We sell 45 mm contactors and screw-in heater packs to builders of motor starters, who now buy the overload protection elsewhere.
We need a three-pole thermal overload relay base that hangs below the contactor and takes our packs, which are sold separately.

1. Volume 50,000 a year, at a middle price.
2. Rating 600 V AC, 50/60 Hz, 32 A per pole. It must survive a 5 kA fault behind the starter's fuse.
3. Width 45 ± 0.5 mm. At most 90 mm below the contactor's underside and 110 mm out from the mounting plate, with any control pulled out.
4. Contactor: box clamps for 2 to 2.5 mm round conductors, 12 mm bare, at 12.2 mm pitch. The first is 3.35 mm from the left side, and all are 62.6 mm from the plate. The underside has a locating recess 20.2 mm wide and 6 mm deep.
5. Plate: two M4 holes, 32.8 mm apart sideways and 67.7 mm in height.
6. Packs: 10.3 mm pitch. Each needs an M3 thread in a live seat sloping 9.5°, 25 mm below the contactor, with 5 mm of room for the screw. A hook at its lower end needs a catch released from below. The heating element reaches back into the base; load wires leave the pack downward.
7. One pack size must cover a current span of 1.35:1. A lost phase must trip the relay sooner.
8. Air from -20 to 60 °C must not shift the trip current noticeably.
9. Two isolated control circuits for 12 to 16 AWG wire: one opens on a trip (5 A, at least 0.8 mm gap), one closes (2.5 A).
10. Manual or automatic reset, chosen by the user; a visible trip sign; a hand test. Resetting takes at most 5 mm and 10 N, and holding the reset must not block a trip.
11. At least 5.5 mm of air between bare live parts of different poles, also with packs out.

We mould, stamp, machine, weld and assemble, and buy castings, springs, plating, rubber, electronics and fasteners locally.

The designer's answer:

**What the neighbours leave free**

1. **Poles left, switch right.** Three packs at 10.3 mm pitch take about 33 mm of the 45 mm width. The remaining 12 mm holds the switch as an upright slice. A switch below the poles might fit the height limit, but it would stand in the way of the load wires and the catch release, and the strip on the right would stay empty.

2. **Load cases.**
   - 32 A continuously.
   - 5 kA in a fault: neighbouring poles push each other with 2×10⁻⁷ × 5000² / 0.0103 = 485 N/m, or 22 N over 45 mm on average. The current's peak at least doubles that, unless the fuse limits it.
   - Strips that must work a switch while air varies by 80 K.

**Turning heat into travel**

3. **Bimetal strips, not a solder pot.** A melting alloy lets go at one temperature, so it gives neither a dial nor automatic reset. Each strip is 1.2 mm thick and 10 mm wide, and runs 41 mm from its root back to the linkage. It moves 14.3×10⁻⁶ × 41² / 1.2 = 0.02 mm/K.

4. **Two bars and a differential lever.** One bar pushed by the hottest strip can't tell two live phases from three. So a driver bar lies ahead of the strips and a follower bar behind them. The lever has its follower, driver and output pins 5.5 mm apart. If a cold strip holds the follower, the output moves 11 / 5.5 = 2 times as far as the driver.

5. **PPS-GF40 for the bars.** At the highest setting a strip needs about 3.4 mm of free bend, an estimate. That is 170 K above the air, so about 230 °C in 60 °C air. PBT would melt there.

**Keeping air temperature out of the setting**

6. **A fourth bimetal carries the trip lever.** Over 80 K the main strips move 1.6 mm, as much as the whole travel at the lowest setting (about 1.5 mm). The compensator moves the trip lever's pivot along with them.

7. **The dial tilts that compensator.** It rocks on the calibration screw. The cam lifts its front end 2.4 mm over 218°, 35.2 mm from the screw; the trip lever's arm meets the linkage 26.8 mm behind it and shifts 2.4 × 26.8 / 35.2 = 1.8 mm. Free bends of 1.5 and 3.4 mm give a current ratio of √(3.4 / 1.5) = 1.5.

**Opening with a snap**

8. **A toggle between strips and contacts.** A contact carried by the strip would need 0.8 / 0.02 = 40 K more heat to open 0.8 mm, and would hover and arc. Here the trip lever presses an actuator, which takes a spring past the rocker's pivot.

9. **Force chain.** The spring pulls 7.5 N, 4.8 mm from the actuator's pivot. The finger, at 10 mm, needs 3.6 N. The trip lever's arms (10.5 and 3.9 mm) bring this to 1.3 N, and the differential lever asks 2.7 N of the driver bar, before friction and the light bar spring.

10. **Reset modes.** The flag travels 4.9 mm with the rocker. In automatic mode the selector's face cam stops it at 2.2 mm, before the toggle latches, so the rocker can return as the strips cool.

11. **A held button can't block a trip.** The button moves 3.4 mm, of which 0.8 mm is idle. The flag can still travel 4.9 - 2.6 = 2.3 mm, which opens the contact about 1 mm. Pulling the button draws the flag forward as a test. A separate plunger carries the strong return spring, so a released test pull is driven back only by a light spring.

**Carrying 32 A**

12. **Pins** of 2.3 mm copper have 4.15 mm² and lose 32² × 0.19 mΩ = 0.2 W each. PVC sleeves cover their bends.

13. **Brackets** of 1.3 mm brass carry the sloping seats. Their two arms have 8.6 mm² together. The M3 thread has 2.6 pitches, and a window behind it clears the screw. Grooves 0.04 mm narrower than the brass wedge each bracket, and two barbs lock it.

**Making it at 50,000 a year**

| Pieces | Material and process | What it asks of the shape |
|---|---|---|
| Housing, switch case, covers | PBT-GF30 V0, injection moulded | draft, cored foot, slides for side openings |
| Bars, levers, rocker, actuator, flag, dials, button, plunger, hold-down | PPS, PBT or PA6, injection moulded | even walls, about 0.2 mm play |
| Brackets, terminals, clamp plates | brass and steel strip, stamped | inside radii, notches at tight bends |
| Bimetals, leaves, carrier and detent springs | strip, stamped | inside radii of at least one thickness |
| Pins | copper wire, cut and bent | one 3.5 mm centreline radius |
| Contact tips, pivot pin | silver and brass, cold headed | no undercuts |

Bought: sleeving, solid rivets, M3×6 terminal screws and the M2.5×6 calibration screw. The coil springs are wound to drawing.

**Order of assembly**

1. Snap the hold-down into the housing.
2. Weld each pin to its bracket and rivet on the bimetal. Set its tip within 0.05 mm of a gauge, stabilise for 2 hours at 280 °C and gauge again. Tin the pin, thread on the sleeve, and press the pole in from the front.
3. Load the switch case from its open side: rocker, actuator, terminals with leaves, dials, toggle spring, compensator group, detent spring, button, test spring and flag.
4. Put plunger and return spring in the cover's cage, close the switch and stake four studs. Fit the calibration screw.
5. Slide the switch onto the housing and stake its two pegs.
6. Lay in bars, lever and bar spring from the back; snap on the back cover.
7. Calibrate with reference heaters, seal the screw with resin, and test trip, reset and insulation.

**Check against the brief**

1. Volume: moulds and dies suit it; the capacity to weld, gauge and stabilise 150,000 poles a year is to be worked out. Price: not costed, which must be done before release.
2. 600 V and 32 A: temperature rise and insulation to be tested. 5 kA: to be tested.
3. Size: met; 45.0 mm wide, 78 mm below the contactor (at most 90), and 96.8 mm out with the button pulled (at most 110).
4. Contactor: met; 2.3 mm pins (2 to 2.5) at 12.2 mm pitch with 15.1 mm bare (12), the first 3.35 mm from the left side and all 62.6 mm from the plate, and a lug 19.9 mm wide and 5.5 mm high for the recess of 20.2 by 6 mm.
5. Plate holes: met, 4.6 mm clearance holes for M4, 32.8 mm apart sideways and 67.7 mm in height.
6. Packs: met for pitch (10.3 mm), slope (9.5°), thread (M3), seat height (25 mm below the contactor) and screw room (5.2 mm for 5). The bays are open behind the seats for the elements and below them for the load wires; that fit is to be checked with packs. The catch's hold is to be tested with packs.
7. Span: 1.5:1 estimated, to be tested. Lost phase: travel doubled; trip currents to be tested.
8. Air temperature: to be tested.
9. Control circuits: gap met (at least 0.8 mm), 0.9 to 1.05 mm in automatic mode, depending on play, and over 3 mm in manual mode. A 12 AWG wire leaves 3.1 mm of screw for a 2.1 mm thread. The two circuits share no live part; ratings and insulation to be tested. In automatic mode the closing contact has no travel in hand: at 11° the rocker lowers its leaf by 1.65 mm at the toe, and a leaf that swings straight needs 1.3 × 19.9 / 15.1 = 1.7 mm there. By that sum it may not close, so its gap must be made smaller before release, and firm closing in this mode then tested.
10. Reset: stroke met at 3.4 mm (at most 5). The return spring takes 6.0 N at full push (0.81 N/mm × 7.4 mm); the total is to be tested against 10 N. Flag, test pull and mode choice are provided, and a held button still lets the contact open.
11. Air between poles: missed with the packs out, where the bare seats are 5.0 mm apart. Wider spacing would need another pack pitch or a narrower seat. So before release the housing must get an insulating rib between each two seats, clear of the packs and with at least 5.5 mm of air round its edge. The partitions step back there for the packs, so the rib's room is to be checked with packs in. The model doesn't have these ribs yet.

**Trade-offs I accept**

- Automatic reset has only about 0.3 mm of strip travel in hand at the lowest setting, by estimate, and less with high friction. Every unit must be tested for it. This one stays open: friction must be worked into the estimate before release, and if too little is left, the dial's cam must lift less at that setting and so raise its trip current, for which the 1.5:1 span has some room.
- The lower terminals sit one behind another, so they are wired from the back forward.
- The switch is staked shut and can't be repaired.

design.py (build123d, millimetres) builds the pieces and their assembly, and ends with product, the parts list, where each made piece names the folder of its shop programs. Its other words: bodies: what moves as one, the first standing still; joins: how the copies of a body hold; joints: a tree, each at 0 in the pose drawn; flexible: thin and springy; stops: copies that meet at the end of a range; couples: gears, screws, belts and cables; followers: pushed along until they touch; springs: their two ends; order: each copy with the way it comes from, and how far; show: about six seconds of the product at work; stands: false if it is held, hung or bolted down; mounted: what a wall, door or bench holds; set: formed after fitting; pushed: stays until it is moved on; bends: pressed aside as the other moves; part_of: the larger machine; limbs: a latch, tab or flap that bends as part of its piece; yearly: how many are made in a year; spec: the ratings, loads, sizes and flows of such a product. Part 1 of 2:

FILE: design.py
"""Three-pole thermal overload relay base, 32 A, 600 V, as sold without its heater packs.
The foot's back is y = 0, the pins point up, the dials face -y."""
from math import atan2, cos, degrees, dist, radians, sin, tan

from build123d import *


DRAFT, SHUT_OFF = 0.55, 3
PLAY = 0.2

# Housing
WIDTH, FRONT, BOTTOM, TOP = 45, -83.5, 14, 64
CEILING, FLOOR = 62.7, 16.0  # inside heights at the front; they close in with the draft
BARRIER_FRONT, BARRIER_BACK, BARRIER_TOP, HOOD_FRONT = -68.3, -51.5, 70.9, -57.3
FOOT_FRONT, EAR_BACK, EAR_TOP, LUG_TOP = -8, -1.5, 78, 83.5
PLATE_FRONT, PLATE_BACK, LEDGE = -6, -4, -11  # back plate and cross passage
PASSAGE, TRIP_ROOM = (44.6, 61.2), -20.5
FIXING_D, FIXINGS = 4.6, [(38.9, 73.7), (6.1, 6)]  # for M4 screws
VENT_W, VENTS = 2.7, [(5, -39.2, -47), (16.2, -17, -47), (39.6, -12.6, -23.7)]

# Poles
PITCH, POLE_Z = 10.3, 53
POLES = [9.25 + i * PITCH for i in range(3)]  # middle planes of the brackets
SEAT_Y, SHOULDER, GRIP, LEG_Z = -24, -24, 8, 7.5  # each bracket is gripped at its legs' ends and at its shoulders
BRACKET_T, BRACKET_R, BRACKET_W, LEG_GAP = 1.3, 1.05, 18, 11.4
KNEE, SLOPE, PLATFORM_L, TAP_AT, TAP_DEPTH, CORNER_Z = (-4.7, -45), 9.5, 6.7, 4.3, 5.2, 6.3
TAB_W, SLOT_FROM, SLOT_TO = 7.6, 2.9, 3.7
CROSS_STRIP, ARM_WINDOW = (-40.5, -27), (-0.8, 1.6)  # the window between the arms runs right through their first bend
TOOTH, PRONG_L, PRONG_Z = 1.9, 4.5, 6.9  # the legs' barbs lock behind teeth in the housing
LEG = [(SHOULDER, BRACKET_W / 2), (SHOULDER, LEG_Z), (-0.3, LEG_Z), (-0.3, PRONG_Z), (TOOTH, PRONG_Z), (TOOTH, LEG_Z), (TOOTH + 0.8, LEG_Z), (PRONG_L, PRONG_Z)]
BIMETAL_T, BIMETAL_R, BIMETAL_W, BIMETAL_LAP, BIMETAL_L, TIP_W, TIP_L = 1.2, 3, 10, 9.5, 38.5, 4, 4.5
BIMETAL_ROOT, LEAN, HEAT_BEND = -51, 3.5, [-1.1, 5.7]  # from cold in air at -20 C to a trip on D at 60 C
POLE_RIVET_D, POLE_RIVET_HEAD, POLE_RIVETS = 1.6, 2.8, [(-3, 1.8), (-6.4, -1.8)]  # staggered: a strip fits one way round
STRIPS = [x - (BRACKET_T + BIMETAL_T) / 2 for x in POLES]
PIN_D, PIN_R, PIN_Y, PIN_Z, PIN_H = 2.3, 3.5, -62.6, 50, 44.8  # for the contactor's box clamps
PIN_JOGS = [[(0, 15.2), (-4.1, 18)], [(0, 14.4), (-2.2, 17.6)], [(0, 14), (1.3, 18), (1.3, 22.5), (-0.3, 27.5)]]
SLEEVE_D, SLEEVE_FROM, SLEEVE_TO = 3, 12.4, 29.7

# Linkage
BAR_ENDS, BAR_Y, BAR_T, SPINE, BAR_LUG, BAR_TRAVEL = (3.4, 37.6), -10, 1.6, (3.5, 6.4), 1.4, [-0.9, 4.4]
STRIP_TIPS = [x - (BAR_Y - BIMETAL_ROOT) * tan(radians(LEAN)) for x in STRIPS]
LUG_AT = (BIMETAL_T + BAR_T * tan(radians(LEAN))) / 2
LINK, LINK_ARM, LINK_PIN = (34.6, 53.5), 5.5, 2
TRIP_AT, TRIP_HUB, TRIP_Y, NOSE, TRIP_TIP = (37.3, -18.1, 48.5), 3.8, (0.1, 3.5, 5.9), (3.9, -1.45), (0.8, 11)
PIVOT_D, PIVOT_L, PIVOT_HEAD, PIVOT_TAIL = 2, 6, (3, 0.7), (1.4, 2)
BIAS_AT, BIAS_L, BIAS_D, BIAS_WIRE = (LINK[0] + LINK_PIN / 2, BAR_Y + 1.75, LINK[1] + LINK_ARM), 8.3, 2.6, 0.2
COVER_ENDS, CATCHES = (2.5, 42.6), [(3.2, 6.4), (23.6, 26.8)]
HOLD_AT, HOLD_LEG, HOLD_HOOK, HOLD_KNEE, HOLD_BAR, HOLD_T = (16.2, -8, 16.73), (7.5, 11.5), -10, -13, (-29, 4), 1.5

# Switch
CASE_X, INNER_X, GUIDE_X, SEAM = 33.4, 34.6, 36.9, 43.2
MID_X = (INNER_X + SEAM) / 2
FACE, FACE_IN, STEP_FACE, STEP, CASE_TOP = -83, -81.4, -84.3, (27.3, 42.8), 71.7
DIAL_X, DIAL_Z, SELECTOR_Z, DIAL_D, HUB_D = 39.2, 57.4, 47.2, 6.6, 6.2
TICKS = range(-128, 97, 32)
DIAL_TURN, MODE_TURN = 218, 90
CAM_LOW, CAM_RISE, SQUARE = 0.6, 2.4, 5.2
STOP_ANGLE, SECTOR_R, SECTOR_Y, JOURNAL_Y, CAM_Y = 35, 4.45, (1.7, 2.9), (3.7, 5.3), (7.1, 9.1)
BUTTON_Z, STEM_W, PUSH, PULL = 37.55, 7.5, 3.4, 4.5
WINDOW = (30.2, 33.6)  # the flag's window
STEM_L, LUG_T, IDLE = 29.8, 2, 0.8
RETURN_X, RETURN_Y, RETURN_L, RETURN_D, RETURN_WIRE, PLUNGER_T = 39.4, -74.8, 9, 4.6, 0.45, 1
TEST_AT, TEST_L, TEST_D, TEST_WIRE, TEST_LUG = (35.7, -70, BUTTON_Z), 8.3, 2.2, 0.18, 1.5  # the test spring, from its fixed end
CARRIER_AT, SET_SCREW = (36.4, -39.7, 53.6), (2.5, 6)  # the carrier's face, under the calibration screw
CARRIER_T, CARRIER_R, CARRIER_W, CARRIER_ARMS, SPRING_W = 0.4, 1.6, 12, (-25, -12), 5
COMP_T, COMP_R, COMP_W, RIVET_D, RIVETS = 1, 1, 10, 1.5, [(-15, 0), (-20, 0)]
COMP_ROOT, COMP_EAR, COMP_TAB = (-11, 3.75), (1, 6.5), (3.2, -7.3)  # outer corners
ROCKER_AT, HOOK, FORK, AUTO, MANUAL = (-42.5, 33), (-12.8, 1.2), (2, 11.5), 11, 24
RAILS, KNIFE_L, KNIFE_R = (1.9, 3.2), 2, 0.3
NO_TOE, NC_TOE, HEEL, TOE = (-9.6, -9.2), (8.4, -11), (14.7, -10.3), 1.1  # rear corners of their working faces
AUTO_TRAVEL, FLAG_TRAVEL = (FORK[1] * tan(radians(a)) + FORK[0] * (1 - 1 / cos(radians(a))) for a in (AUTO, MANUAL))
STOP_Y, RAMP = -71.9, (-0.6, 1.5)  # the selector's stop for automatic reset; foot and top of its ramp
NOSE_GUIDE = (-73, -66, 43.8, 45)
ACTUATOR_AT, ACTUATOR_TURN, POST_D, EYE, FINGER = (-6.8, 38), 7.5, 2.4, (-29.3, -4.2), (-10, 7.3)
TOGGLE_D, TOGGLE_WIRE = 3.2, 0.45
STUDS, STUD_D = [(-68.4, 67.6), (-19.5, 29.65), (-48.5, 13), (-66.8, 18.2)], 2.4
PEGS, PEG_D = [(15, PLATE_FRONT, PLATE_BACK), (36, -2.6, -1.1)], 3  # height, root and underside of the head
FRONT_TILT, TILT, TERMINAL_T, TERMINAL_R, TERMINAL_W, COLLAR_H = 20, 30, 1, 0.8, 7.6, 1.1
FRONT_TERMINAL, TERMINALS = (-76, 25.6), [(-59.5, 14), (-33, 14), (-15, 14)]  # 97; 98, 95, 96
SHELF_Z, SHELF_L, CLAMP_W, CLAMP_T = 20.9, 6.2, 6.6, 0.8
TIP_D, TIP_H, TIP_CROWN, TIP_AT, CONTACT_GAP = 2.8, 0.8, 0.2, 4.6, 1.3
LEAF_X, LEAF_T, LEAF_R, LEAF_W, LEAF_LAP, NO_LEAF, NC_LEAF = 39.6, 0.15, 0.6, 4.4, 3, 23.5, 25.6
DETENT_T, DETENT_R, DETENT_W = 0.2, 1.5, 5


def step(start, length, angle):
    return start[0] + length * cos(radians(angle)), start[1] + length * sin(radians(angle))


def tilted(origin, *points, tilt=TILT):
    """Points given along a terminal's screw and up its pad."""
    return [step(step(origin, inward, tilt), up, tilt + 90) for inward, up in points]


def leaf_line(length):
    return [(y, z + LEAF_T / 2) for y, z in [(0, 0), (LEAF_LAP + 0.6, 0), (LEAF_LAP + 3.4, 2 * TIP_H), (length, 2 * TIP_H)]]


# Middle lines of the bent strips
BRACKET_LINE = [(0, PRONG_L), (0, CROSS_STRIP[0]), KNEE, step(KNEE, PLATFORM_L, -SLOPE)]
BIMETAL_LINE = [(0, -BIMETAL_LAP), (0, 0), step((0, 0), BIMETAL_L + TIP_L, 90 + LEAN)]
PIVOT_HOLE, FLANGE_Y = (TRIP_AT[0] - CARRIER_AT[0], TRIP_AT[2] - CARRIER_AT[2]), TRIP_AT[1] - CARRIER_AT[1] - COMP_T / 2
COMP_LINE = [(COMP_T / 2, -23), (COMP_T / 2, 4.5), (5.3, FLANGE_Y), (-1.3, FLANGE_Y)]
ARM_LINE = [(x, side * (CARRIER_W - CARRIER_T) / 2) for x, side in [(3, -1), (-CARRIER_T / 2, -1), (-CARRIER_T / 2, 1), (3, 1)]]
CARRIER_WEB, FINGER_Z = (-26.5, -10.5, 3.8), (1.4, 5.8)  # front, back and half width; the cam finger's edges
FINGER_X = DIAL_X + CAM_LOW + CARRIER_T / 2 - CARRIER_AT[0]
FINGER_LINE = [(-CARRIER_T / 2, CARRIER_WEB[0]), (-CARRIER_T / 2, -28.4), (FINGER_X, -32.2), (FINGER_X, -35.9)]
SPRING_LINE = [(-CARRIER_T / 2, CARRIER_WEB[1]), (-CARRIER_T / 2, -9.5), (INNER_X + CARRIER_T / 2 - CARRIER_AT[0], 5)]
TERMINAL_LINE = tilted((0, 0), (0.5, -3.3), (0.5, 4.3)) + [(y, SHELF_Z - TERMINAL_T / 2 - TERMINALS[0][1]) for y in (-0.3, SHELF_L)]
FRONT_LINE = tilted((0, 0), (0.5, 3.3), (0.5, -4.33), tilt=FRONT_TILT)
FRONT_LINE += [(6, FRONT_LINE[-1][1])]
DETENT_Z = (SELECTOR_Z + SQUARE / 2, DIAL_Z - HUB_D / 2)
DETENT_LINE = [(y, side * (DETENT_Z[1] - DETENT_Z[0] - DETENT_T) / 2) for y, side in [(-9.2, -1), (0, -1), (0, 1), (-9.2, 1)]]
# The switch's side, from the hood's front round the back to the nose
SIDE = [(-60.7, TOP + PLAY), (-60.7, 62), (-24.6, 62), (-24.6, 42), (-2.6, 42), (-2.6, 21), (PLATE_FRONT, 21), (PLATE_FRONT, 9),
        (-62.5, 9), (-81.5, 15.7), (-84, 21.4), (STEP_FACE, STEP[0]), (STEP_FACE, STEP[1]), (FACE, STEP[1])]
CASE_SIDE = SIDE + [(FACE, 69.5), (FACE - 0.6, 70), (FACE - 0.6, 71.1), (FACE, CASE_TOP), (-64.3, CASE_TOP), (-64.3, TOP + PLAY)]


def rect(u0, u1, v0, v1):
    return [(u0, v0), (u1, v0), (u1, v1), (u0, v1)]


def disc(at, d):
    with BuildSketch(mode=Mode.PRIVATE) as sketch, Locations(at):
        Circle(d / 2)
    return sketch.sketch


def slot(a, b, width):
    with BuildSketch(mode=Mode.PRIVATE) as sketch:
        SlotCenterPoint((Vector(a) + Vector(b)) / 2, b, width)
    return sketch.sketch


def wedge(at, heading, spread, length, radius):
    with BuildSketch(mode=Mode.PRIVATE) as sketch:
        Polygon(at, step(at, length, heading - spread), step(at, length, heading + spread), align=None)
        if radius:
            offset(amount=radius)
    return sketch.sketch


def knife_seat(wider=0):
    return wedge(ROCKER_AT, 180 + MANUAL / 2, 36, 2.1, KNIFE_R + PLAY / 2 + wider)


def band(line, thickness, radius):
    """The section of a strip that is bent along a line, with that inside radius."""
    with BuildSketch(mode=Mode.PRIVATE) as sketch:
        with BuildLine():
            FilletPolyline(*line, radius=radius + thickness / 2)
        for edge in sketch.pending_edges:
            if edge.geom_type == GeomType.LINE:
                with Locations(Location(edge @ 0.5, degrees(atan2((edge % 0).Y, (edge % 0).X)))):
                    Rectangle(edge.length, thickness)
            else:
                with BuildLine(mode=Mode.PRIVATE) as bend:
                    arcs = [ThreePointArc(*[edge @ u + (edge @ u - edge.arc_center).normalized() * side * thickness / 2 for u in (0, 0.5, 1)]) for side in (-1, 1)]
                    Line(arcs[0] @ 0, arcs[1] @ 0)
                    Line(arcs[0] @ 1, arcs[1] @ 1)
                add(Face(bend.wire()))
    return sketch.sketch


def pad(axis, start, end, outline, taper=DRAFT, mode=Mode.ADD):
    """Sketches an outline across an axis and extrudes it from start to end, narrowing by the draft."""
    plane, way = {"x": (Plane.YZ, 1), "y": (Plane.XZ, -1), "z": (Plane.XY, 1)}[axis]
    plane, depth = plane.offset(way * start), way * (end - start)
    with BuildPart(mode=Mode.PRIVATE) as feature:
        with BuildSketch(plane):
            Polygon(*outline, align=None) if isinstance(outline, list) else add(outline)
        extrude(amount=depth)
        if taper:
            draft(feature.faces() - feature.faces().filter_by(plane), plane, taper if depth > 0 else -taper)
    add(feature.part, mode=mode)


def pocket(axis, start, end, outline, taper=DRAFT):
    pad(axis, start, end, outline, taper, Mode.SUBTRACT)


def back_cores(mode):
    """Rooms for the trip lever, for the hot strips and for the brackets' barbs"""
    pad("y", LEDGE, TRIP_ROOM, rect(32.4, 35, 45, 61), SHUT_OFF, mode)
    for x in POLES:
        pad("y", LEDGE, -26, rect(x - 1.1, x + 1.5, POLE_Z - 6.1, POLE_Z + 6.1), SHUT_OFF, mode)
        for side in (-1, 1):
            pad("y", LEDGE, SEAT_Y + TOOTH - 0.1, rect(x - 1.1, x + 0.85, POLE_Z + side * 5, POLE_Z + side * (LEG_Z + 0.4)), mode=mode)


def make_housing():
    walls = [1.55] + [x + 2.3 for x in POLES]  # left faces of the three bays, at the front
    with BuildPart() as housing:
        pad("x", 0, WIDTH, [(0, 0), (0, 54.5), (EAR_BACK, 54.5), (EAR_BACK, TOP), (BARRIER_FRONT, TOP), (BARRIER_FRONT, 20), (-52, 20),
                            (-52, BOTTOM), (FOOT_FRONT - 0.15, BOTTOM), (FOOT_FRONT, 0.1)], 0)
        pad("x", 0, 2, [(FRONT, 21.8), (FRONT, 71), (-82, 72.4), (BARRIER_BACK - 0.1, 71.5), (BARRIER_BACK, TOP), (BARRIER_BACK, BOTTOM), (-62.5, BOTTOM)], 0)
        pocket("y", FRONT, BARRIER_BACK, rect(walls[0], 4, TOP - 0.31, 74))
        pocket("y", FRONT, BARRIER_FRONT, rect(walls[0], 4, 60, 66))
        pocket("y", FRONT, -52, rect(walls[0], 46, 12, 22))
        # Three pole bays, with the partitions stepped down for the heater packs
        for left, x in zip(walls, POLES):
            pocket("y", FRONT, PLATE_FRONT, rect(left, x + 1.3, FLOOR, CEILING))
        for depth, height in [(-63, 60.4), (-42, 44.8), (-31, 28.5)]:
            pocket("y", FRONT, depth, rect(5, 36, FLOOR, height))
        # Bay of the switch
        pocket("y", FRONT, -24.5, rect(32.5, 47, 7, CEILING))
        pocket("y", FRONT, PLATE_FRONT, [(32.5, 8.1), (47, 8.1), (47, 42.85), (43.8, 42.85), (43.8, CEILING), (32.5, CEILING)])
        pocket("y", PLATE_FRONT, -2.4, rect(33.25, 46, 20.8, 42.1))
        pocket("y", FRONT, -60.5, rect(32.9, 47, 60, 66))
        pocket("y", -60.5, -56.2, [(DIAL_X - 1.6, 61.8), (DIAL_X + 1.6, 61.8), (DIAL_X + 2.6, 64.4), (DIAL_X - 2.6, 64.4)])  # dovetail
        # Hood and grooved barriers round the pins
        pad("z", TOP, 69.6, rect(1, 33, HOOD_FRONT, BARRIER_BACK))
        for left, x in zip(walls, POLES):
            pocket("y", FRONT, BARRIER_BACK - 1.8, rect(left, x + 1.3, TOP - 0.3, 68.4))
        pad("y", BARRIER_BACK - 0.1, BARRIER_FRONT, [(10.15, 63), (11.85, 63), (11.85, 66.9), (14.05, 66.9), (14.05, BARRIER_TOP), (12.1, BARRIER_TOP), (12.1, 68.8),
                                                     (10.8, 68.8), (10.8, BARRIER_TOP), (8.7, BARRIER_TOP), (8.7, 66.9), (10.15, 66.9)])
        pad("y", BARRIER_BACK - 0.1, BARRIER_FRONT, [(20.45, 63), (22.15, 63), (22.15, 66.4), (23.35, 66.4), (23.35, BARRIER_TOP), (21.35, BARRIER_TOP), (21.35, 68.8),
                                                     (20.05, 68.8), (20.05, BARRIER_TOP), (17.9, BARRIER_TOP), (17.9, 66.9), (20.45, 66.9)])
        pad("y", BARRIER_BACK - 0.1, BARRIER_FRONT, rect(30.8, 33.05, 63, BARRIER_TOP))
        pad("y", HOOD_FRONT + 0.2, BARRIER_FRONT, rect(4.9, 9.5, 69.1, 70.7))
        pad("y", HOOD_FRONT + 0.2, BARRIER_FRONT, rect(23, 27.8, 68.4, 70.1))
        for x in POLES:
            pocket("y", FRONT, PIN_Y + 1.8, rect(x - 3.6, x + 1.1, 61, TOP + 0.4))
        # Grooves for the brackets, the heaters' stop wall and the cross passage
        pad("y", PLATE_FRONT, LEDGE, rect(1, 44, 42.15, 63))
        pad("y", PLATE_FRONT, SEAT_Y, rect(1, 32, 36.5, 38.3))
        for x in POLES:
            pad("y", LEDGE, -41, rect(x - 2.2, x + 1.5, 42.4, 46.8))
            pad("y", LEDGE, -41, rect(x - 2.2, x + 1.5, 59.2, 63.2))
            for side in (-1, 1):
                pad("y", -41, -59, rect(x - 1.9, x + 2.5, POLE_Z + side * (LEG_Z + PLAY), POLE_Z + side * 10.3))
            for seat, half, mouth, flare in [(SEAT_Y, LEG_Z, -45, DRAFT), (SEAT_Y + SHOULDER, BRACKET_W / 2, -59, 5)]:
                groove = rect(x - BRACKET_T / 2 + 0.02, x + BRACKET_T / 2 - 0.02, POLE_Z - half + 0.02, POLE_Z + half - 0.02)
                pocket("y", seat, seat - GRIP, groove, 0)
                pocket("y", seat - GRIP, mouth, groove, -flare)
            pocket("y", SEAT_Y, SEAT_Y + TOOTH, rect(x - 0.8, x + 0.68, POLE_Z - PRONG_Z - 0.05, POLE_Z + PRONG_Z + 0.05), 0)
        # Ear and coupling lug
        pad("z", TOP, EAR_TOP, rect(2.4, 42.8, FOOT_FRONT, EAR_BACK))
        fillet(housing.edges().filter_by(Axis.Y).group_by(Axis.Z)[-1], 1.2)
        pad("z", TOP, LUG_TOP, [(12.7, -7.6), (12.7, -10.5), (21.5, -10.5), (21.5, -12.4), (23.9, -12.4), (23.9, -10.5), (32.9, -10.5), (32.9, -7.6),
                                (27.8, -7.6), (27.8, -4.6), (25.8, -2.4), (19.6, -2.4), (17.6, -4.6), (17.6, -7.6)])
        chamfer(housing.edges().group_by(Axis.Z)[-1], 0.4)
        pocket("z", EAR_TOP, TOP, rect(32.8, 34.5, -8.4, -7.3))  # groove beside the lug
        # The foot is cored from the back
        pocket("y", 0, PLATE_BACK, [(2.2, 16), (31.2, 16), (31.2, 43.4), (SEAM, 43.4), (SEAM, 62), (2.2, 62)])
        pocket("y", PLATE_BACK, LEDGE - 0.01, rect(2.4, 43, *PASSAGE))
        back_cores(Mode.SUBTRACT)
        for x in POLES:  # guides of the bars
            for side in (-1, 1):
                pad("y", LEDGE - 0.1, -7.5, rect(x - 2.15, x - 1.1, POLE_Z + side * (SPINE[1] + 0.1), POLE_Z + side * 8.6))
        pad("y", TRIP_ROOM, -34, rect(32.5, CASE_X + 0.05, 59, 60.4))  # this rib wedges the switch's tongue against the side wall
        pocket("y", 0, PLATE_BACK, rect(33.2, SEAM, 10.5, 19))
        for core in [rect(2, 31.2, 2, 12.4), rect(33.2, SEAM, 2, 7), rect(4.2, 12.6, 65, 76.4), rect(33, 41.4, 65, 76.4)]:
            pocket("y", 0, PLATE_FRONT, core)
        pocket("y", 0, -8.2, [(14.4, 65), (31.2, 65), (31.2, 76.4), (25, 76.4), (25, 81.7), (20.4, 81.7), (20.4, 76.4), (14.4, 76.4)])
        pocket("y", 0, -6.3, rect(42, 46, 54.5, 58.4))  # round-ended notch in the side
        pocket("x", 42, 46, disc((-6.3, 56.45), 3.75), 0)
        pad("y", LEDGE, -8.2, rect(42.3, 43.2, 56.8, 61.4), 0)  # seat of the bar spring
        pocket("x", 40, BIAS_AT[0] + BIAS_L, slot(BIAS_AT[1:], (-7, BIAS_AT[2]), BIAS_D + PLAY), 0)
        pocket("y", -7, 0, rect(42, BIAS_AT[0] + BIAS_L, 57, BIAS_AT[2] + (BIAS_D + PLAY) / 2), -DRAFT)
        for rib in [(32.6, 35), (41.2, 42.2)]:  # ribs and a boss bear the fixing screws' load
            pad("y", PLATE_FRONT, 0, rect(*rib, 64.5, 76.8))
        pad("y", PLATE_FRONT, 0, disc(FIXINGS[1], 8.6))
        for at in FIXINGS:
            pocket("y", -9, 0, disc(at, FIXING_D), -DRAFT)
        for z, root, head in PEGS:
            pocket("y", head, root, disc((DIAL_X, z), PEG_D + PLAY / 2), 0)
            pocket("y", head, 0, disc((DIAL_X, z), 6), 0)
        for x, back, front in VENTS:
            pocket("z", TOP, 61.7, slot((x, back), (x, front), VENT_W), 0)
            pocket("z", TOP, TOP - 0.25, slot((x, back), (x, front), VENT_W + 0.5), 45)
        # Vent, button hole and catch windows in the underside
        x, y, _ = HOLD_AT
        pocket("z", BOTTOM, 17, slot((x, -12), (x, -28), VENT_W), 0)
        pocket("z", BOTTOM, 17, disc((x, y + HOLD_BAR[0]), 7.6), 0)
        for side in (-1, 1):
            pocket("z", BOTTOM, 17, rect(x + side * (HOLD_LEG[1] - 2.2), x + side * (HOLD_LEG[1] + 0.05), y + HOLD_HOOK - 1.6, y + HOLD_HOOK + 1.6), 0)
    return housing.part


def make_bracket():
    platform = Plane((*KNEE, 0), x_dir=(*step((0, 0), 1, -SLOPE), 0), z_dir=(*step((0, 0), 1, -90 - SLOPE), 0))
    arm = degrees(atan2(KNEE[1] - CROSS_STRIP[0], KNEE[0]))
    sill, notch, lintel = step(BRACKET_LINE[1], SLOT_FROM, arm), step(KNEE, SLOT_TO, -SLOPE), step(BRACKET_LINE[1], ARM_WINDOW[1], arm)
    relief = [step(notch, 0.8, 90 - SLOPE), step(notch, 2, -90 - SLOPE), KNEE, step(sill, 2, arm - 90), step(sill, 0.8, arm + 90)]
    window = [step(lintel, 1, arm + 90), step(lintel, 1, arm - 90), *[(x, CROSS_STRIP[0] - ARM_WINDOW[0]) for x in (-2, 2)], (2, CROSS_STRIP[0])]
    with BuildPart() as bracket:
        pad("z", -BRACKET_W / 2, BRACKET_W / 2, band(BRACKET_LINE, BRACKET_T, BRACKET_R), 0)
        pocket("x", -2, 2, rect(CROSS_STRIP[1], PRONG_L, -LEG_GAP / 2, LEG_GAP / 2), 0)
        for side in (-1, 1):  # the tab between the two notches curls with the knee
            pocket("z", side * TAB_W / 2, side * LEG_GAP / 2, relief, 0)
            pocket("x", -2, 2, [(y, side * z) for y, z in LEG + [(PRONG_L, BRACKET_W / 2)]], 0)
        pocket("z", -LEG_GAP / 2, LEG_GAP / 2, window, 0)
        with BuildSketch(platform):
            Polygon((SLOT_TO, BRACKET_W / 2), (PLATFORM_L, CORNER_Z), (PLATFORM_L, BRACKET_W / 2), align=None)
        extrude(amount=BRACKET_T, both=True, mode=Mode.SUBTRACT)
        with Locations(platform), Locations((TAP_AT, 0, BRACKET_T / 2)):
            Hole(3 / 2, TAP_DEPTH)  # M3, ISO 261, for the heater pack's screw, whose end passes into the window
        with Locations(Plane.YZ.offset(BRACKET_T / 2)), Locations((BIMETAL_ROOT - SEAT_Y, 0)), Locations(*POLE_RIVETS):
            CounterSinkHole((POLE_RIVET_D + 0.1) / 2, POLE_RIVET_HEAD / 2, BRACKET_T, 90)
    return bracket.part


def pin_line(pole, bottom=0, top=PIN_H):
    return [(0, bottom), *PIN_JOGS[pole], (PIN_JOGS[pole][-1][0], top)]


def make_pin(pole):
    with BuildPart() as pin:
        with BuildLine(Plane.XZ):
            FilletPolyline(*pin_line(pole), radius=PIN_R)
        with BuildSketch():
            Circle(PIN_D / 2)
        sweep()
        chamfer(pin.edges().sort_by(Axis.Z)[-1], 0.2)
    return pin.part


def make_sleeve(pole):
    with BuildPart() as sleeve:
        with BuildLine(Plane.XZ):
            FilletPolyline(*pin_line(pole, SLEEVE_FROM, SLEEVE_TO), radius=PIN_R)
        with BuildSketch(Plane.XY.offset(SLEEVE_FROM)):
            Circle(SLEEVE_D / 2)
            Circle(PIN_D / 2, mode=Mode.SUBTRACT)
        sweep()
    return sleeve.part


def make_bimetal():
    """Nickel-chromium iron on 36% nickel iron: 0.02 mm a kelvin; it trips at 1.5 (A) to 3.4 mm (D) of free bend.
    Air at 60 C adds 0.8, and the tip has 4.7 of room"""
    with BuildPart() as bimetal:
        pad("z", -BIMETAL_W / 2, BIMETAL_W / 2, band(BIMETAL_LINE, BIMETAL_T, BIMETAL_R), 0)
        for side in (-1, 1):
            pocket("z", side * TIP_W / 2, side * BIMETAL_W, tilted((0, 0), *rect(BIMETAL_L, 50, -1, 1), tilt=90 + LEAN), 0)
        fillet(bimetal.edges().filter_by(lambda edge: abs(edge.length - BIMETAL_T) < 0.01 and abs(edge.center().Y) > 1), 0.6)
        for at in POLE_RIVETS:
            pocket("x", -BIMETAL_T, BIMETAL_T, disc(at, POLE_RIVET_D + 0.1), 0)
    return bimetal.part


def make_pole_rivet():
    """Countersunk, to lie flush beside the partition"""
    grip, shank, head = BRACKET_T + BIMETAL_T, POLE_RIVET_D / 2, POLE_RIVET_HEAD / 2
    with BuildPart() as rivet:
        with BuildSketch(Plane.XZ):
            Polygon((0, 0), (head, 0), (shank, shank - head), (shank, -grip), (1.3, -grip), (1.3, -grip - 0.6), (0, -grip - 0.6), align=None)
        revolve(axis=Axis.Z)
    return rivet.part


def comb(side):
    """A lug beside each live tip, on a spine that stands off them for 12 mm of creepage."""
    pad("y", -BAR_T / 2, BAR_T / 2, rect(BAR_ENDS[0], LINK[0] - 2.6, side * SPINE[0], side * SPINE[1]), 0)
    for x in STRIP_TIPS:
        pad("y", -BAR_T / 2, BAR_T / 2, rect(x + side * LUG_AT, x + side * (LUG_AT + BAR_LUG), side * SPINE[0], side * (PLAY - SPINE[0])), 0)


def make_driver_bar():
    """Its lugs lie ahead of the three tips: the hottest strip drives it"""
    with BuildPart() as bar:
        comb(1)
        pad("y", -BAR_T / 2, BAR_T / 2, rect(STRIP_TIPS[2] + LUG_AT, BAR_ENDS[1], -2.3, SPINE[0]), 0)
        pocket("y", -BAR_T, BAR_T, disc((LINK[0] + PLAY / 2, LINK[1] - POLE_Z), LINK_PIN + PLAY), 0)  # the play lies ahead of the lever's pin
    return bar.part


def make_follower_bar():
    """Its lugs lie behind the three tips: the coldest strip holds it back. The bar spring keeps the lever's pin on its hook"""
    hook = LINK[0] + LINK_PIN / 2
    with BuildPart() as bar:
        comb(-1)
        pad("y", -BAR_T / 2, BAR_T / 2, rect(30.2, BAR_ENDS[1], -7.9, -2.6), 0)
        pocket("y", -BAR_T, BAR_T, [(30.2, 0), (30.2, -4.7), (33, -6.3), (hook, -6.3), (hook, 0)], 0)
    return bar.part


def make_differential_lever():
    """Pins for the follower, the driver and the trip lever: a lost phase doubles the travel"""
    with BuildPart() as lever:
        for outline in (disc((0, 0), 6.4), rect(-1.6, LINK_PIN / 2, -LINK_ARM - 1.5, LINK_ARM + 1.5)):
            pad("y", 0.9, 2.6, outline, 0)
        pad("x", 0, 2.3, disc((BIAS_AT[1] - BAR_Y, LINK_ARM), 1.6), 0)  # spigot of the bar spring
        for z, end in [(-LINK_ARM, -0.8), (0, -0.8), (LINK_ARM, -3.6)]:
            pad("y", 1.2, end, disc((0, z), LINK_PIN))
    return lever.part


def make_back_cover():
    """Snaps into the foot and carries the bars on two rails"""
    with BuildPart() as cover:
        pad("y", PLATE_BACK, PLATE_BACK + 1.5, rect(*COVER_ENDS, 43.6, 61.8), 0)
        for z in (POLE_Z - 5.1, POLE_Z + 5.1):
            pad("y", PLATE_BACK, BAR_Y + 1, rect(3, 28.5, z - 0.6, z + 0.6))
        pad("y", PLATE_BACK, BAR_Y + 2.7, rect(30, 42.4, LINK[1] - 0.6, LINK[1] + 0.6))
        pad("y", PLATE_BACK, BIAS_AT[1] + (BIAS_D + PLAY) / 2, rect(41.4, COVER_ENDS[1], BIAS_AT[2] - 1.5, BIAS_AT[2] + 1.5))  # shuts the bar spring in its seat
        for left, right in CATCHES:
            for wall, out in [(PASSAGE[0] + 0.1, -1), (PASSAGE[1] - 0.1, 1)]:
                arm = [(PLATE_BACK, -0.07), (LEDGE - 0.05, 0), (LEDGE - 0.05, 0.4), (LEDGE - 1.6, -0.2), (LEDGE - 1.6, -0.85), (PLATE_BACK, -1)]
                pad("x", left, right, [(y, wall + out * z) for y, z in arm], 0)
                pocket("y", PLATE_BACK, 0, rect(left, right, wall - out * 0.07, wall + out * 2), 0)
    return cover.part


def make_hold_down():
    """Its bar catches the heater packs' hooks; the button lifts it"""
    y, z = HOLD_BAR
    inner, outer = HOLD_LEG
    with BuildPart() as hold:
        for side in (-1, 1):
            pad("x", side * inner, side * outer, [(0, 0), (HOLD_KNEE, 0), (y + 1, z), (y + 1, z + HOLD_T), (HOLD_KNEE, HOLD_T), (0, HOLD_T)], 0)
            hook = [(-1.4, 0), (0, 0), (0, -2.7), (0.5, -2.7), (-0.3, -4.2), (-1.3, -4.2)]
            pad("y", HOLD_HOOK - 1.4, HOLD_HOOK + 1.4, [(side * (outer + u), v) for u, v in hook], 0)
        pad("x", -outer, outer, [(y + 1, z), (y - 2, z), (y - 2, z + 2.2), (y + 1, z + 2.2)], 0)
        pad("z", z, z + 2.2, disc((0, y), 6), 0)
        pad("z", z, -4, disc((0, y), 6))
        pocket("z", z + 2.2, -2.6, disc((0, y), 3.4))
    return hold.part


def screwdriver_hole(mode):
    pad("y", STEP_FACE - 1, -78, disc((DIAL_X, 22.8), 6), mode=mode)
    pad("y", STEP_FACE - 1, -76.5, rect(DIAL_X - 2, DIAL_X + 2, 12, 22), mode=mode)


def make_switch_case(staked=True):
    """Open toward +x."""
    chamber = [(FACE_IN, WINDOW[0]), (FACE_IN, 70.2), (-65.8, 70.2), (-65.8, 60.4), (-26.2, 60.4), (-26.2, 40.5), (-4.1, 40.5), (-4.1, 22.5),
               (-7.5, 22.5), (-7.5, 10.6), (-10.2, 10.6)]
    for at in reversed(TERMINALS):
        chamber += tilted(at, (3.5, -2.2), (0.5, -2.2), (0.5, 2.2), (5, 2.2)) + [(at[0] + 4, SHELF_Z - TERMINAL_T), (at[0] - 3.4, SHELF_Z - TERMINAL_T)]
        chamber += tilted(at, (-1.1, 4.9), (-9, 4.9))
    chamber += [(-72.1, 19.8), (-68, 19.8), (-68, 21.2), (-72, 21.2), (-72, 24.4)]
    chamber += tilted(FRONT_TERMINAL, (0.5, -2.2), (0.5, 2.2), (4.4, 2.2), tilt=FRONT_TILT) + [(-58, 29.1), (-58, WINDOW[0])]
    with BuildPart() as case:
        pad("x", SEAM, CASE_X, CASE_SIDE)
        pocket("x", SEAM, INNER_X, chamber)
        pocket("x", SEAM, INNER_X, rect(-27, -24, 48, 59.2))  # for the compensator
        pocket("x", SEAM, INNER_X, rect(-20, -12.5, 40, 43))  # for the actuator
        pocket("x", SEAM, INNER_X, rect(-54.6, -48.5, 10.6, 15))  # keeps the wall even
        # Terminal seats, with room for wire and screwdriver
        seat = DIAL_X - TERMINAL_W / 2
        for at, line in [(FRONT_TERMINAL, FRONT_LINE)] + [(at, TERMINAL_LINE) for at in TERMINALS]:
            pocket("x", seat, SEAM, band([(at[0] + y, at[1] + z) for y, z in line], TERMINAL_T + 0.04, TERMINAL_R - 0.02), -DRAFT)
        for at in TERMINALS:
            pocket("x", SEAM, seat, tilted(at, *rect(-22, 0.3, -8, 3.6)))
        pocket("x", SEAM, seat, tilted(FRONT_TERMINAL, *rect(-5.6, 0.3, -14, 3.6), tilt=FRONT_TILT))
        pocket("x", SEAM, seat, rect(NO_ROOT[1] - PLAY, -70, 22, NO_ROOT[2] + LEAF_T + PLAY))  # for the signal leaf's root
        screwdriver_hole(Mode.SUBTRACT)
        # Front: seat of the cover's apron, button slot, window, dials and scale
        pocket("x", SEAM, GUIDE_X, rect(-85, -82.2, STEP[0] - 0.1, STEP[1] + 0.1))
        pocket("x", SEAM, GUIDE_X, rect(-85, -81, WINDOW[0], STEP[1] + 0.1))
        pocket("y", -84, -81, rect(36.5, 42, 64.5, 68.8), 0)
        for z in (DIAL_Z, SELECTOR_Z):
            pocket("y", -84, -81, disc((DIAL_X, z), DIAL_D + PLAY), 0)
        with BuildSketch(Plane.XZ.offset(-FACE)), Locations((DIAL_X, DIAL_Z)):
            with PolarLocations(3.8, len(TICKS), 90 - TICKS[-1], TICKS[-1] - TICKS[0], endpoint=True):
                Rectangle(1.2, 0.3)
        extrude(amount=-0.3, mode=Mode.SUBTRACT)
        # Guides of button, flag and compensator, stops, and seat of the detent spring
        low, high = BUTTON_Z - STEM_W / 2 - PLAY, BUTTON_Z + STEM_W / 2 + PLAY
        pad("x", INNER_X, GUIDE_X, [(-82, 29.5), (-78.3, 29.5), (-78.3, low - 1.2), (-57, low - 1.2), (-57, low), (-82, low)], 0)
        end = STEP_FACE + STEM_L + PUSH
        pad("x", INNER_X, GUIDE_X, [(-82, high), (end, high), (end, 35.4), (end + 1.6, 35.4), (end + 1.6, 45), (end, 45), (end, high + 1.1), (-82, high + 1.1)], 0)
        pocket("x", GUIDE_X, INNER_X - 0.05, rect(-85, end, low, high), 0)
        pad("x", CASE_X + 1, GUIDE_X, rect(TEST_AT[1] - TEST_LUG, TEST_AT[1], BUTTON_Z - TEST_D / 2, BUTTON_Z + TEST_D / 2))
        pocket("x", CASE_X, 35.9, rect(-85, -79.5, 29, 32.6), 0)
        pad("x", INNER_X, GUIDE_X, rect(*NOSE_GUIDE))  # backs the flag's nose against the selector's ramp
        under, over = CARRIER_AT[2] - CARRIER_W / 2, CARRIER_AT[2] + COMP_W / 2  # the trip load bears here; the play lies opposite
        pad("x", INNER_X, SEAM - PLAY, rect(-69, -48, 46.25, under))
        for y0, y1, z0, z1 in [(-1.2, 1.2, 47.3, 48.4), (-2.8, -1.15, over, 61), (1.15, 2.8, over, 61)]:
            pad("x", INNER_X, 37.9, rect(CARRIER_AT[1] + y0, CARRIER_AT[1] + y1, z0, z1), 0)
        pad("x", INNER_X, SEAM - PLAY - DETENT_W, rect(-71, -69.6, 49.5, 54.6))
        pad("x", INNER_X, SEAM - PLAY, rect(-68.3, -67.1, 50.4, 53.7))
        # Saddle against the cam's load, pivots, and bosses for the cover's studs, of which one stops the actuator
        pad("x", INNER_X, 37.6, rect(FACE + 5.8, FACE + CAM_Y[0], DIAL_Z - 3.8, DIAL_Z + 3.8), 0)
        pocket("y", FACE + JOURNAL_Y[1], FACE + CAM_Y[0], disc((DIAL_X, DIAL_Z), HUB_D + PLAY / 2), 0)
        pad("x", INNER_X, SEAM - 0.1, disc(ACTUATOR_AT, POST_D))
        for boss in (knife_seat(1.3), disc((-32.5, 30), 2.4)):
            pad("x", INNER_X, MID_X - RAILS[1] - PLAY, boss, 0)
        pocket("x", CASE_X, GUIDE_X, knife_seat(), 0)
        for at in STUDS:
            pad("x", INNER_X, SEAM, disc(at, 5.8))
            pocket("x", SEAM, CASE_X, disc(at, STUD_D + PLAY))
            pocket("x", CASE_X, CASE_X + 1, disc(at, 4), 0)
        # Dovetail, tongue and heat-staked pegs, which hold it on the housing
        pad("y", -60.8, -56.5, [(DIAL_X - 1.5, 61.8), (DIAL_X + 1.5, 61.8), (DIAL_X + 2.35, TOP), (DIAL_X - 2.35, TOP)], 0)
        pad("x", SEAM, 41.4, rect(-25, -21, 59.6, 61.6), 0)
        for z, root, head in PEGS:
            pad("y", root - 0.2, head + (0 if staked else 2.8), disc((DIAL_X, z), PEG_D), 0)
            if staked:
                pad("y", head, head + 1, disc((DIAL_X, z), 5), 0)
    return case.part


def make_switch_cover(staked=True, bore=SET_SCREW[0]):
    with BuildPart() as cover:
        pad("x", SEAM, WIDTH, SIDE + [(FACE, 70.7), (FACE + 0.6, CASE_TOP), (-55.7, CASE_TOP), (-55.7, TOP + PLAY)], 0)
        pocket("x", SEAM, WIDTH, [(-63, 50.1), (-60.9, 50.1), (-60.9, 53.2), (-56.5, 53.2), (-56.5, 56.2), (-60.9, 56.2), (-60.9, 59.3), (-63, 59.3)], 0)
        for z0, z1 in [(STEP[0], WINDOW[0]), (WINDOW[1], STEP[1])]:  # the apron round the flag's window
            pad("x", SEAM, GUIDE_X + 0.05, rect(STEP_FACE, STEP_FACE + 2, z0, z1))
        pad("x", SEAM, 37.8, disc(CARRIER_AT[1:], 5.6))
        pocket("x", 37, WIDTH, disc(CARRIER_AT[1:], bore), 0)  # tapped M2.5
        pocket("x", WIDTH, WIDTH - 0.8, disc(CARRIER_AT[1:], 5), 0)
        # Bearings and stops of the dials, cage of the return spring, pivot and heat-staked studs
        pad("x", SEAM, 37.5, rect(FACE + JOURNAL_Y[0] + PLAY, FACE + JOURNAL_Y[1] - PLAY, 42.7, 62))
        for z in (DIAL_Z, SELECTOR_Z):
            pocket("y", FACE + JOURNAL_Y[0], FACE + JOURNAL_Y[1], slot((35, z), (DIAL_X, z), HUB_D + PLAY), 0)
            pad("y", FACE + SECTOR_Y[0], FACE + SECTOR_Y[1] - 0.1, wedge((DIAL_X, z), 0, STOP_ANGLE, 5, 0) - disc((DIAL_X, z), DIAL_D + 0.3), 0)
        for side in (-1, 1):
            cheek = [(-PLUNGER_T - 1.2, 1.15), (-PLUNGER_T, 1.15), (-PLUNGER_T, 2.5), (RETURN_L, 2.5), (RETURN_L, 1.15), (RETURN_L + 1.2, 1.15),
                     (RETURN_L + 1.2, 3.7), (-PLUNGER_T - 1.2, 3.7)]
            pad("x", SEAM, GUIDE_X, [(RETURN_Y + y, BUTTON_Z + side * z) for y, z in cheek])
        pad("x", SEAM, RETURN_X + RETURN_D / 2 + PLAY, rect(RETURN_Y - PLUNGER_T, RETURN_Y + RETURN_L, BUTTON_Z - 0.5, BUTTON_Z + 0.5))
        mouth = MID_X + RAILS[1] + PLAY
        pad("x", SEAM, mouth, knife_seat(1.5), 0)
        pocket("x", mouth, mouth + KNIFE_L - 0.1, knife_seat(), 0)
        pocket("x", mouth, mouth + 0.5, knife_seat(0.5), 45)
        for at in STUDS:
            pad("x", SEAM, CASE_X + (1 if staked else -1.1), disc(at, STUD_D))
            if staked:
                pad("x", CASE_X + 1, CASE_X + 0.2, disc(at, 3.6), 0)
    return cover.part


def make_carrier_spring():
    """Tongue and trip load both press its finger on the cam and the compensator on the calibration screw"""
    front, back, half = CARRIER_WEB
    with BuildPart() as carrier:
        pad("x", 0, -CARRIER_T, rect(front, back, -half, half), 0)
        pad("y", *CARRIER_ARMS, band(ARM_LINE, CARRIER_T, CARRIER_R), 0)
        pad("z", *FINGER_Z, band(FINGER_LINE, CARRIER_T, CARRIER_R), 0)
        pad("x", 0, -CARRIER_T, [(front, 0), (front + 0.8, half), (front, FINGER_Z[1])], 0)
        pad("z", -SPRING_W / 2, SPRING_W / 2, band(SPRING_LINE, CARRIER_T, CARRIER_R), 0)
        for at in RIVETS:
            pocket("x", 0, -1, disc(at, RIVET_D + 0.1), 0)
    return carrier.part


def make_compensator():
    """Bends with the air's warmth as far as the main strips do, and is stabilised like them; its flange bears the trip lever's pin"""
    edge, end = COMP_LINE[-1]
    with BuildPart() as strip:
        pad("z", -COMP_W / 2, COMP_W / 2, band(COMP_LINE, COMP_T, COMP_R), 0)
        for side in (-1, 1):
            pocket("x", 0, COMP_T, rect(COMP_LINE[0][1], COMP_ROOT[0], side * COMP_ROOT[1], side * COMP_W), 0)
        pad("x", 0, COMP_T, rect(-COMP_EAR[0], COMP_EAR[0], 0, COMP_EAR[1]), 0)
        pad("y", end - COMP_T / 2, end + COMP_T / 2, rect(edge, COMP_TAB[0], COMP_TAB[1], 0), 0)
        pocket("y", end - 1, end + 1, disc(PIVOT_HOLE, PIVOT_TAIL[0] + 0.05), 0)
        for at in RIVETS:
            pocket("x", 0, COMP_T, disc(at, RIVET_D + 0.1), 0)
    return strip.part


def make_pivot_pin(riveted=True):
    with BuildPart() as pin:
        pad("z", 0, PIVOT_L, disc((0, 0), PIVOT_D), 0)
        pad("z", PIVOT_L, PIVOT_L + PIVOT_HEAD[1], disc((0, 0), PIVOT_HEAD[0]), 0)
        pad("z", 0, -COMP_T if riveted else -PIVOT_TAIL[1], disc((0, 0), PIVOT_TAIL[0]), 0)
        if riveted:
            pad("z", -COMP_T, -COMP_T - 0.4, disc((0, 0), 2.2), 0)
    return pin.part


def make_trip_lever():
    """A bell crank on a long hub"""
    front, middle, back = TRIP_Y
    x, z = TRIP_TIP
    with BuildPart() as lever:
        for outline in (disc((0, 0), TRIP_HUB), slot((0, 0), NOSE, 1.5)):
            pad("y", middle, front, outline)
        for outline in (disc((0, 0), TRIP_HUB), [(-1.7, 0), (1.7, 0), (x + 0.8, z), (x - 0.8, z)], disc(TRIP_TIP, 1.6)):
            pad("y", middle, back, outline, 0)
        pocket("y", front, back, disc((0, 0), PIVOT_D + 0.15), 0)
    return lever.part


def dial_head(arrow, turn):
    """A head with an arrow-shaped slot, a sector that stops on the cover's lug, a flange and a journal."""
    pad("y", SECTOR_Y[1], -0.2, disc((0, 0), DIAL_D), 0)
    with BuildSketch(mode=Mode.PRIVATE) as sector:
        with BuildLine():
            rim = CenterArc((0, 0), SECTOR_R, STOP_ANGLE, 360 - 2 * STOP_ANGLE - turn)
            Polyline(rim @ 1, (0, 0), rim @ 0)
        make_face()
    pad("y", *SECTOR_Y, sector.sketch, 0)
    pad("y", SECTOR_Y[1], JOURNAL_Y[0], disc((0, 0), 7.6), 0)
    pad("y", *JOURNAL_Y, disc((0, 0), HUB_D), 0)
    outline = [(-2.6, -0.5), (0.8, -0.5), (0.8, -1.5), (2.7, 0), (0.8, 1.5), (0.8, 0.5), (-2.6, 0.5)]
    pocket("y", -0.2, 1.2, [step(step((0, 0), u, arrow), v, arrow + 90) for u, v in outline], 0)


def make_current_dial():
    lead = CAM_RISE / radians(DIAL_TURN)
    with BuildPart() as dial:
        dial_head(0, DIAL_TURN)
        for z in (-2.1, 2.1):
            pocket("y", -0.2, 0.4, disc((-0.1, z), 0.8), 0)
        pad("y", JOURNAL_Y[1], CAM_Y[0], disc((0, 0), HUB_D), 0)
        with BuildSketch(mode=Mode.PRIVATE) as cam:  # an involute: it rises evenly over the whole scale
            with BuildLine():
                rise = Spline(*[step(step((0, 0), CAM_LOW + lead * radians(a), -a), lead, -a - 90) for a in range(DIAL_TURN, -20, -19)])
                ThreePointArc(rise @ 1, (0.1, 1.3), rise @ 0)
            make_face()
        pad("y", *CAM_Y, cam.sketch, 0)
        pocket("y", CAM_Y[1], 4.3, disc((-1, 0.3), 1.6))
    return dial.part


def make_mode_selector():
    stop = STOP_Y - FACE
    end = stop - FLAG_TRAVEL + AUTO_TRAVEL
    with BuildPart() as selector:
        dial_head(90, MODE_TURN)
        with BuildSketch(mode=Mode.PRIVATE) as detent:  # four flats for the detent spring
            RectangleRounded(SQUARE, SQUARE, 1.5)
        pad("y", JOURNAL_Y[1], end, detent.sketch)
        pad("y", end, stop, disc((0, 0), SQUARE - PLAY), 0)
        with BuildSketch(Plane((0, 0, 0), x_dir=(1, 0, -1), z_dir=(1, 0, 1))):  # a face cam: its top halts the flag before the toggle latches
            Polygon((-3, end), (RAMP[0], end), (RAMP[1], stop), (-3, stop), align=None)
        extrude(amount=SQUARE, both=True, mode=Mode.SUBTRACT)
        pocket("y", stop, 2.6, disc((0, 0), 2.4))
    return selector.part


def make_detent_spring():
    """A friction brake on the current dial and a detent on the selector"""
    with BuildPart() as spring:
        pad("x", -DETENT_W / 2, DETENT_W / 2, band(DETENT_LINE, DETENT_T, DETENT_R), 0)
    return spring.part


def make_reset_button():
    """Pushed, it resets; pulled, it trips the switch as a test. The light test spring can't throw it in far enough to reset."""
    seat, test = RETURN_Y - PLUNGER_T - STEP_FACE, TEST_AT[1] - STEP_FACE
    with BuildPart() as button:
        pad("x", 0, -4.2, [(-4.2, -4.4), (-4.2, 4.4), (-7.6, 4.4), (-8, 3.9), (-8, -3.9), (-7.6, -4.4)])
        with BuildSketch(mode=Mode.PRIVATE) as corners, Locations((-2.1, 0)):
            RectangleRounded(4.2, 8.8, 0.6)
        pad("y", -4, -9, corners.sketch, 0, Mode.INTERSECT)
        pocket("x", 0, -3.6, rect(-9, -7.7, -1.9, 1.9))
        pad("x", 0, -2, rect(-4.4, STEM_L, -STEM_W / 2, STEM_W / 2), 0)
        # Room for the rocker, window of the test spring, and lugs for the plunger and the flag
        pocket("x", 0, -2, rect(24, STEM_L, -STEM_W, -1.7), 0)
        pocket("x", 0, -2, rect(test - TEST_LUG - PUSH - PLAY, test + TEST_L, -TEST_D / 2 - PLAY, TEST_D / 2 + PLAY), 0)
        for y in (seat, STEM_L):
            pad("x", 0, 4.9, rect(y - LUG_T, y, -0.95, 0.95))
        chamfer(button.edges().group_by(Axis.X)[-1], 0.5)
    return button.part


def make_plunger():
    """It waits with the return spring in the cover's cage, and moves only when the button is pushed"""
    with BuildPart() as plunger:
        pad("y", 0, -PLUNGER_T, disc((0, 0), RETURN_D - 0.3), 0)
        pad("y", 0, 2.5, disc((0, 0), RETURN_D - 2 * RETURN_WIRE - PLAY), 0)
    return plunger.part

def make_trip_flag():
    """Slides with the rocker; the button's lug works between its two posts, the selector on its nose. Its origin is its pin"""
    nose, post = STOP_Y + AUTO_TRAVEL - FLAG_PIN[1], STEP_FACE + STEM_L + IDLE + FLAG_TRAVEL - FLAG_PIN[1]
    with BuildPart() as flag:
        pad("x", 0, 5.8, [(2, 1.5), (nose + 3, 1.5), (nose + 3, -1), (-18.9, -1), (-18.9, -11.3), (-38.8, -11.3), (-38.8, -14.1), (-16.5, -14.1), (-16.5, -1),
                          (post, -1), (post, -7.9), (post + 2, -7.9), (post + 2.4, -1), (2, -1)])
        pad("x", 0, 2.9, rect(nose, nose + 4, -1, 1), 0)
        pad("x", 0, -1.8, disc((0, 0), 2), 0)
    return flag.part


def toe_rooms(mode):
    sole = NC_TOE[1] - TOE
    for front, back, depth in [(NO_TOE[0] - TOE - 0.3, HEEL[0] + 1, NO_TOE[1]), (NO_TOE[0], HEEL[0] - TOE, NC_TOE[1]),
                               (NO_TOE[0], NC_TOE[0] - TOE, sole), (NC_TOE[0], HEEL[0] - TOE, sole)]:
        pad("z", 0, depth, rect(-RAILS[0], RAILS[0] - 0.05, front, back), mode=mode)


def make_rocker():
    """The toggle rocks on knife edges, and its spring runs between two rails. Two toes lift the leaves, the NC one after a run-up;
    at rest the heel presses the NC contact shut"""
    inner, outer = RAILS
    (y, z), sole = HOOK, NC_TOE[1] - TOE
    with BuildPart() as rocker:
        pad("z", 0, sole, rect(-outer, inner - PLAY, NO_TOE[0] - TOE, HEEL[0]))
        toe_rooms(Mode.SUBTRACT)
        for front, back, top in [(y, 0, NO_TOE[1] - TOE), (NC_TOE[0] + 0.3, HEEL[0], HEEL[1])]:
            pocket("x", -outer, outer, rect(front, back, sole, top), 0)
        for side in (-1, 1):
            pad("x", side * inner, side * outer, [(y - 1.2, 0), (y - 1.2, z + 1.1), (y + 1.8, z + 1.1), (1.8, 1), (1.8, -1.2), (y + 2.5, -1.2), (y + 1.2, 0)], 0)
            pad("x", side * outer, side * (outer + KNIFE_L), wedge((0, 0), 180, 20, 1.6, KNIFE_R), 0)
        pad("x", -inner, inner, wedge(HOOK, 0, 25, 1, KNIFE_R), 0)
        pad("z", 0, FORK[1] + 1.2, rect(-outer, -inner, FORK[0] - 2.4, FORK[0] + 2.4))
        pocket("z", FORK[1] + 1.2, FORK[1] - 1.5, rect(-5, 0, FORK[0] - 1.1, FORK[0] + 1.1), 0)
    return rocker.part


def make_actuator():
    """The trip lever presses its finger; the notch of its eye takes the toggle spring past the dead centre.
    Beyond 16 degrees of the rocker the spring keeps it off its stop, and so latches with 7 N mm over the leaf's push"""
    y, z = EYE
    with BuildPart() as actuator:
        pad("x", -0.8, 0.8, [(0, 1.8), (-15, 0.5), (-16, 2.45), (-18, 2.45), (y, z + 1.3), (y, z - 1.3), (y + 1.5, z - 1.5), (0, -1.8)], 0)
        pad("x", -0.8, 0.8, disc(EYE, 2.6), 0)
        for side in (-1, 1):
            pad("x", 0, side * 4.1, disc((0, 0), 4.6))
            for end in (FINGER, (0, 0)):
                pad("x", 0, side * 3.9, slot((FINGER[0], -0.5), end, 2))
        pocket("x", -4.1, 4.1, disc((0, 0), POST_D + PLAY))
        pocket("x", -1, 1, wedge(EYE, 10, 25, 0.9, 0.25), 0)
    return actuator.part


def make_terminal(line=TERMINAL_LINE, tilt=TILT):
    """A control terminal for 12 to 16 AWG, with a drawn M3 collar"""
    pad_face = Plane((0, 0, 0), z_dir=(0, *step((0, 0), 1, tilt)))
    with BuildPart() as terminal:
        pad("x", -TERMINAL_W / 2, TERMINAL_W / 2, band(line, TERMINAL_T, TERMINAL_R), 0)
        for d, mode in [(3 + TERMINAL_T, Mode.ADD), (3, Mode.SUBTRACT)]:
            with BuildSketch(pad_face):
                Circle(d / 2)
            extrude(amount=TERMINAL_T + COLLAR_H, mode=mode)
    return terminal.part


def make_front_terminal():
    return make_terminal(FRONT_LINE, FRONT_TILT)


def make_clamp_plate():
    with BuildPart() as plate:
        with BuildSketch():
            RectangleRounded(CLAMP_W, CLAMP_W, 0.6)
            Circle(3.2 / 2, mode=Mode.SUBTRACT)
        extrude(amount=CLAMP_T)
    return plate.part


def make_contact_leaf(length=NC_LEAF):
    with BuildPart() as leaf:
        pad("x", -LEAF_W / 2, LEAF_W / 2, band(leaf_line(length), LEAF_T, LEAF_R), 0)
    return leaf.part


def make_signal_leaf():
    return make_contact_leaf(NO_LEAF)


def make_contact_tip():
    with BuildPart() as tip:
        with BuildSketch(Plane.XZ):
            with BuildLine():
                side = Polyline((0, TIP_H), (0, 0), (TIP_D / 2, 0), (TIP_D / 2, TIP_H - TIP_CROWN))
                TangentArc(side @ 0, side @ 1, tangent=(1, 0))
            make_face()
        revolve(axis=Axis.Z)
    return tip.part


def make_coil(outer, wire, length):
    with BuildPart() as coil:
        with BuildSketch():
            Circle(outer / 2)
            Circle(outer / 2 - wire, mode=Mode.SUBTRACT)
        extrude(amount=length)
    return coil.part
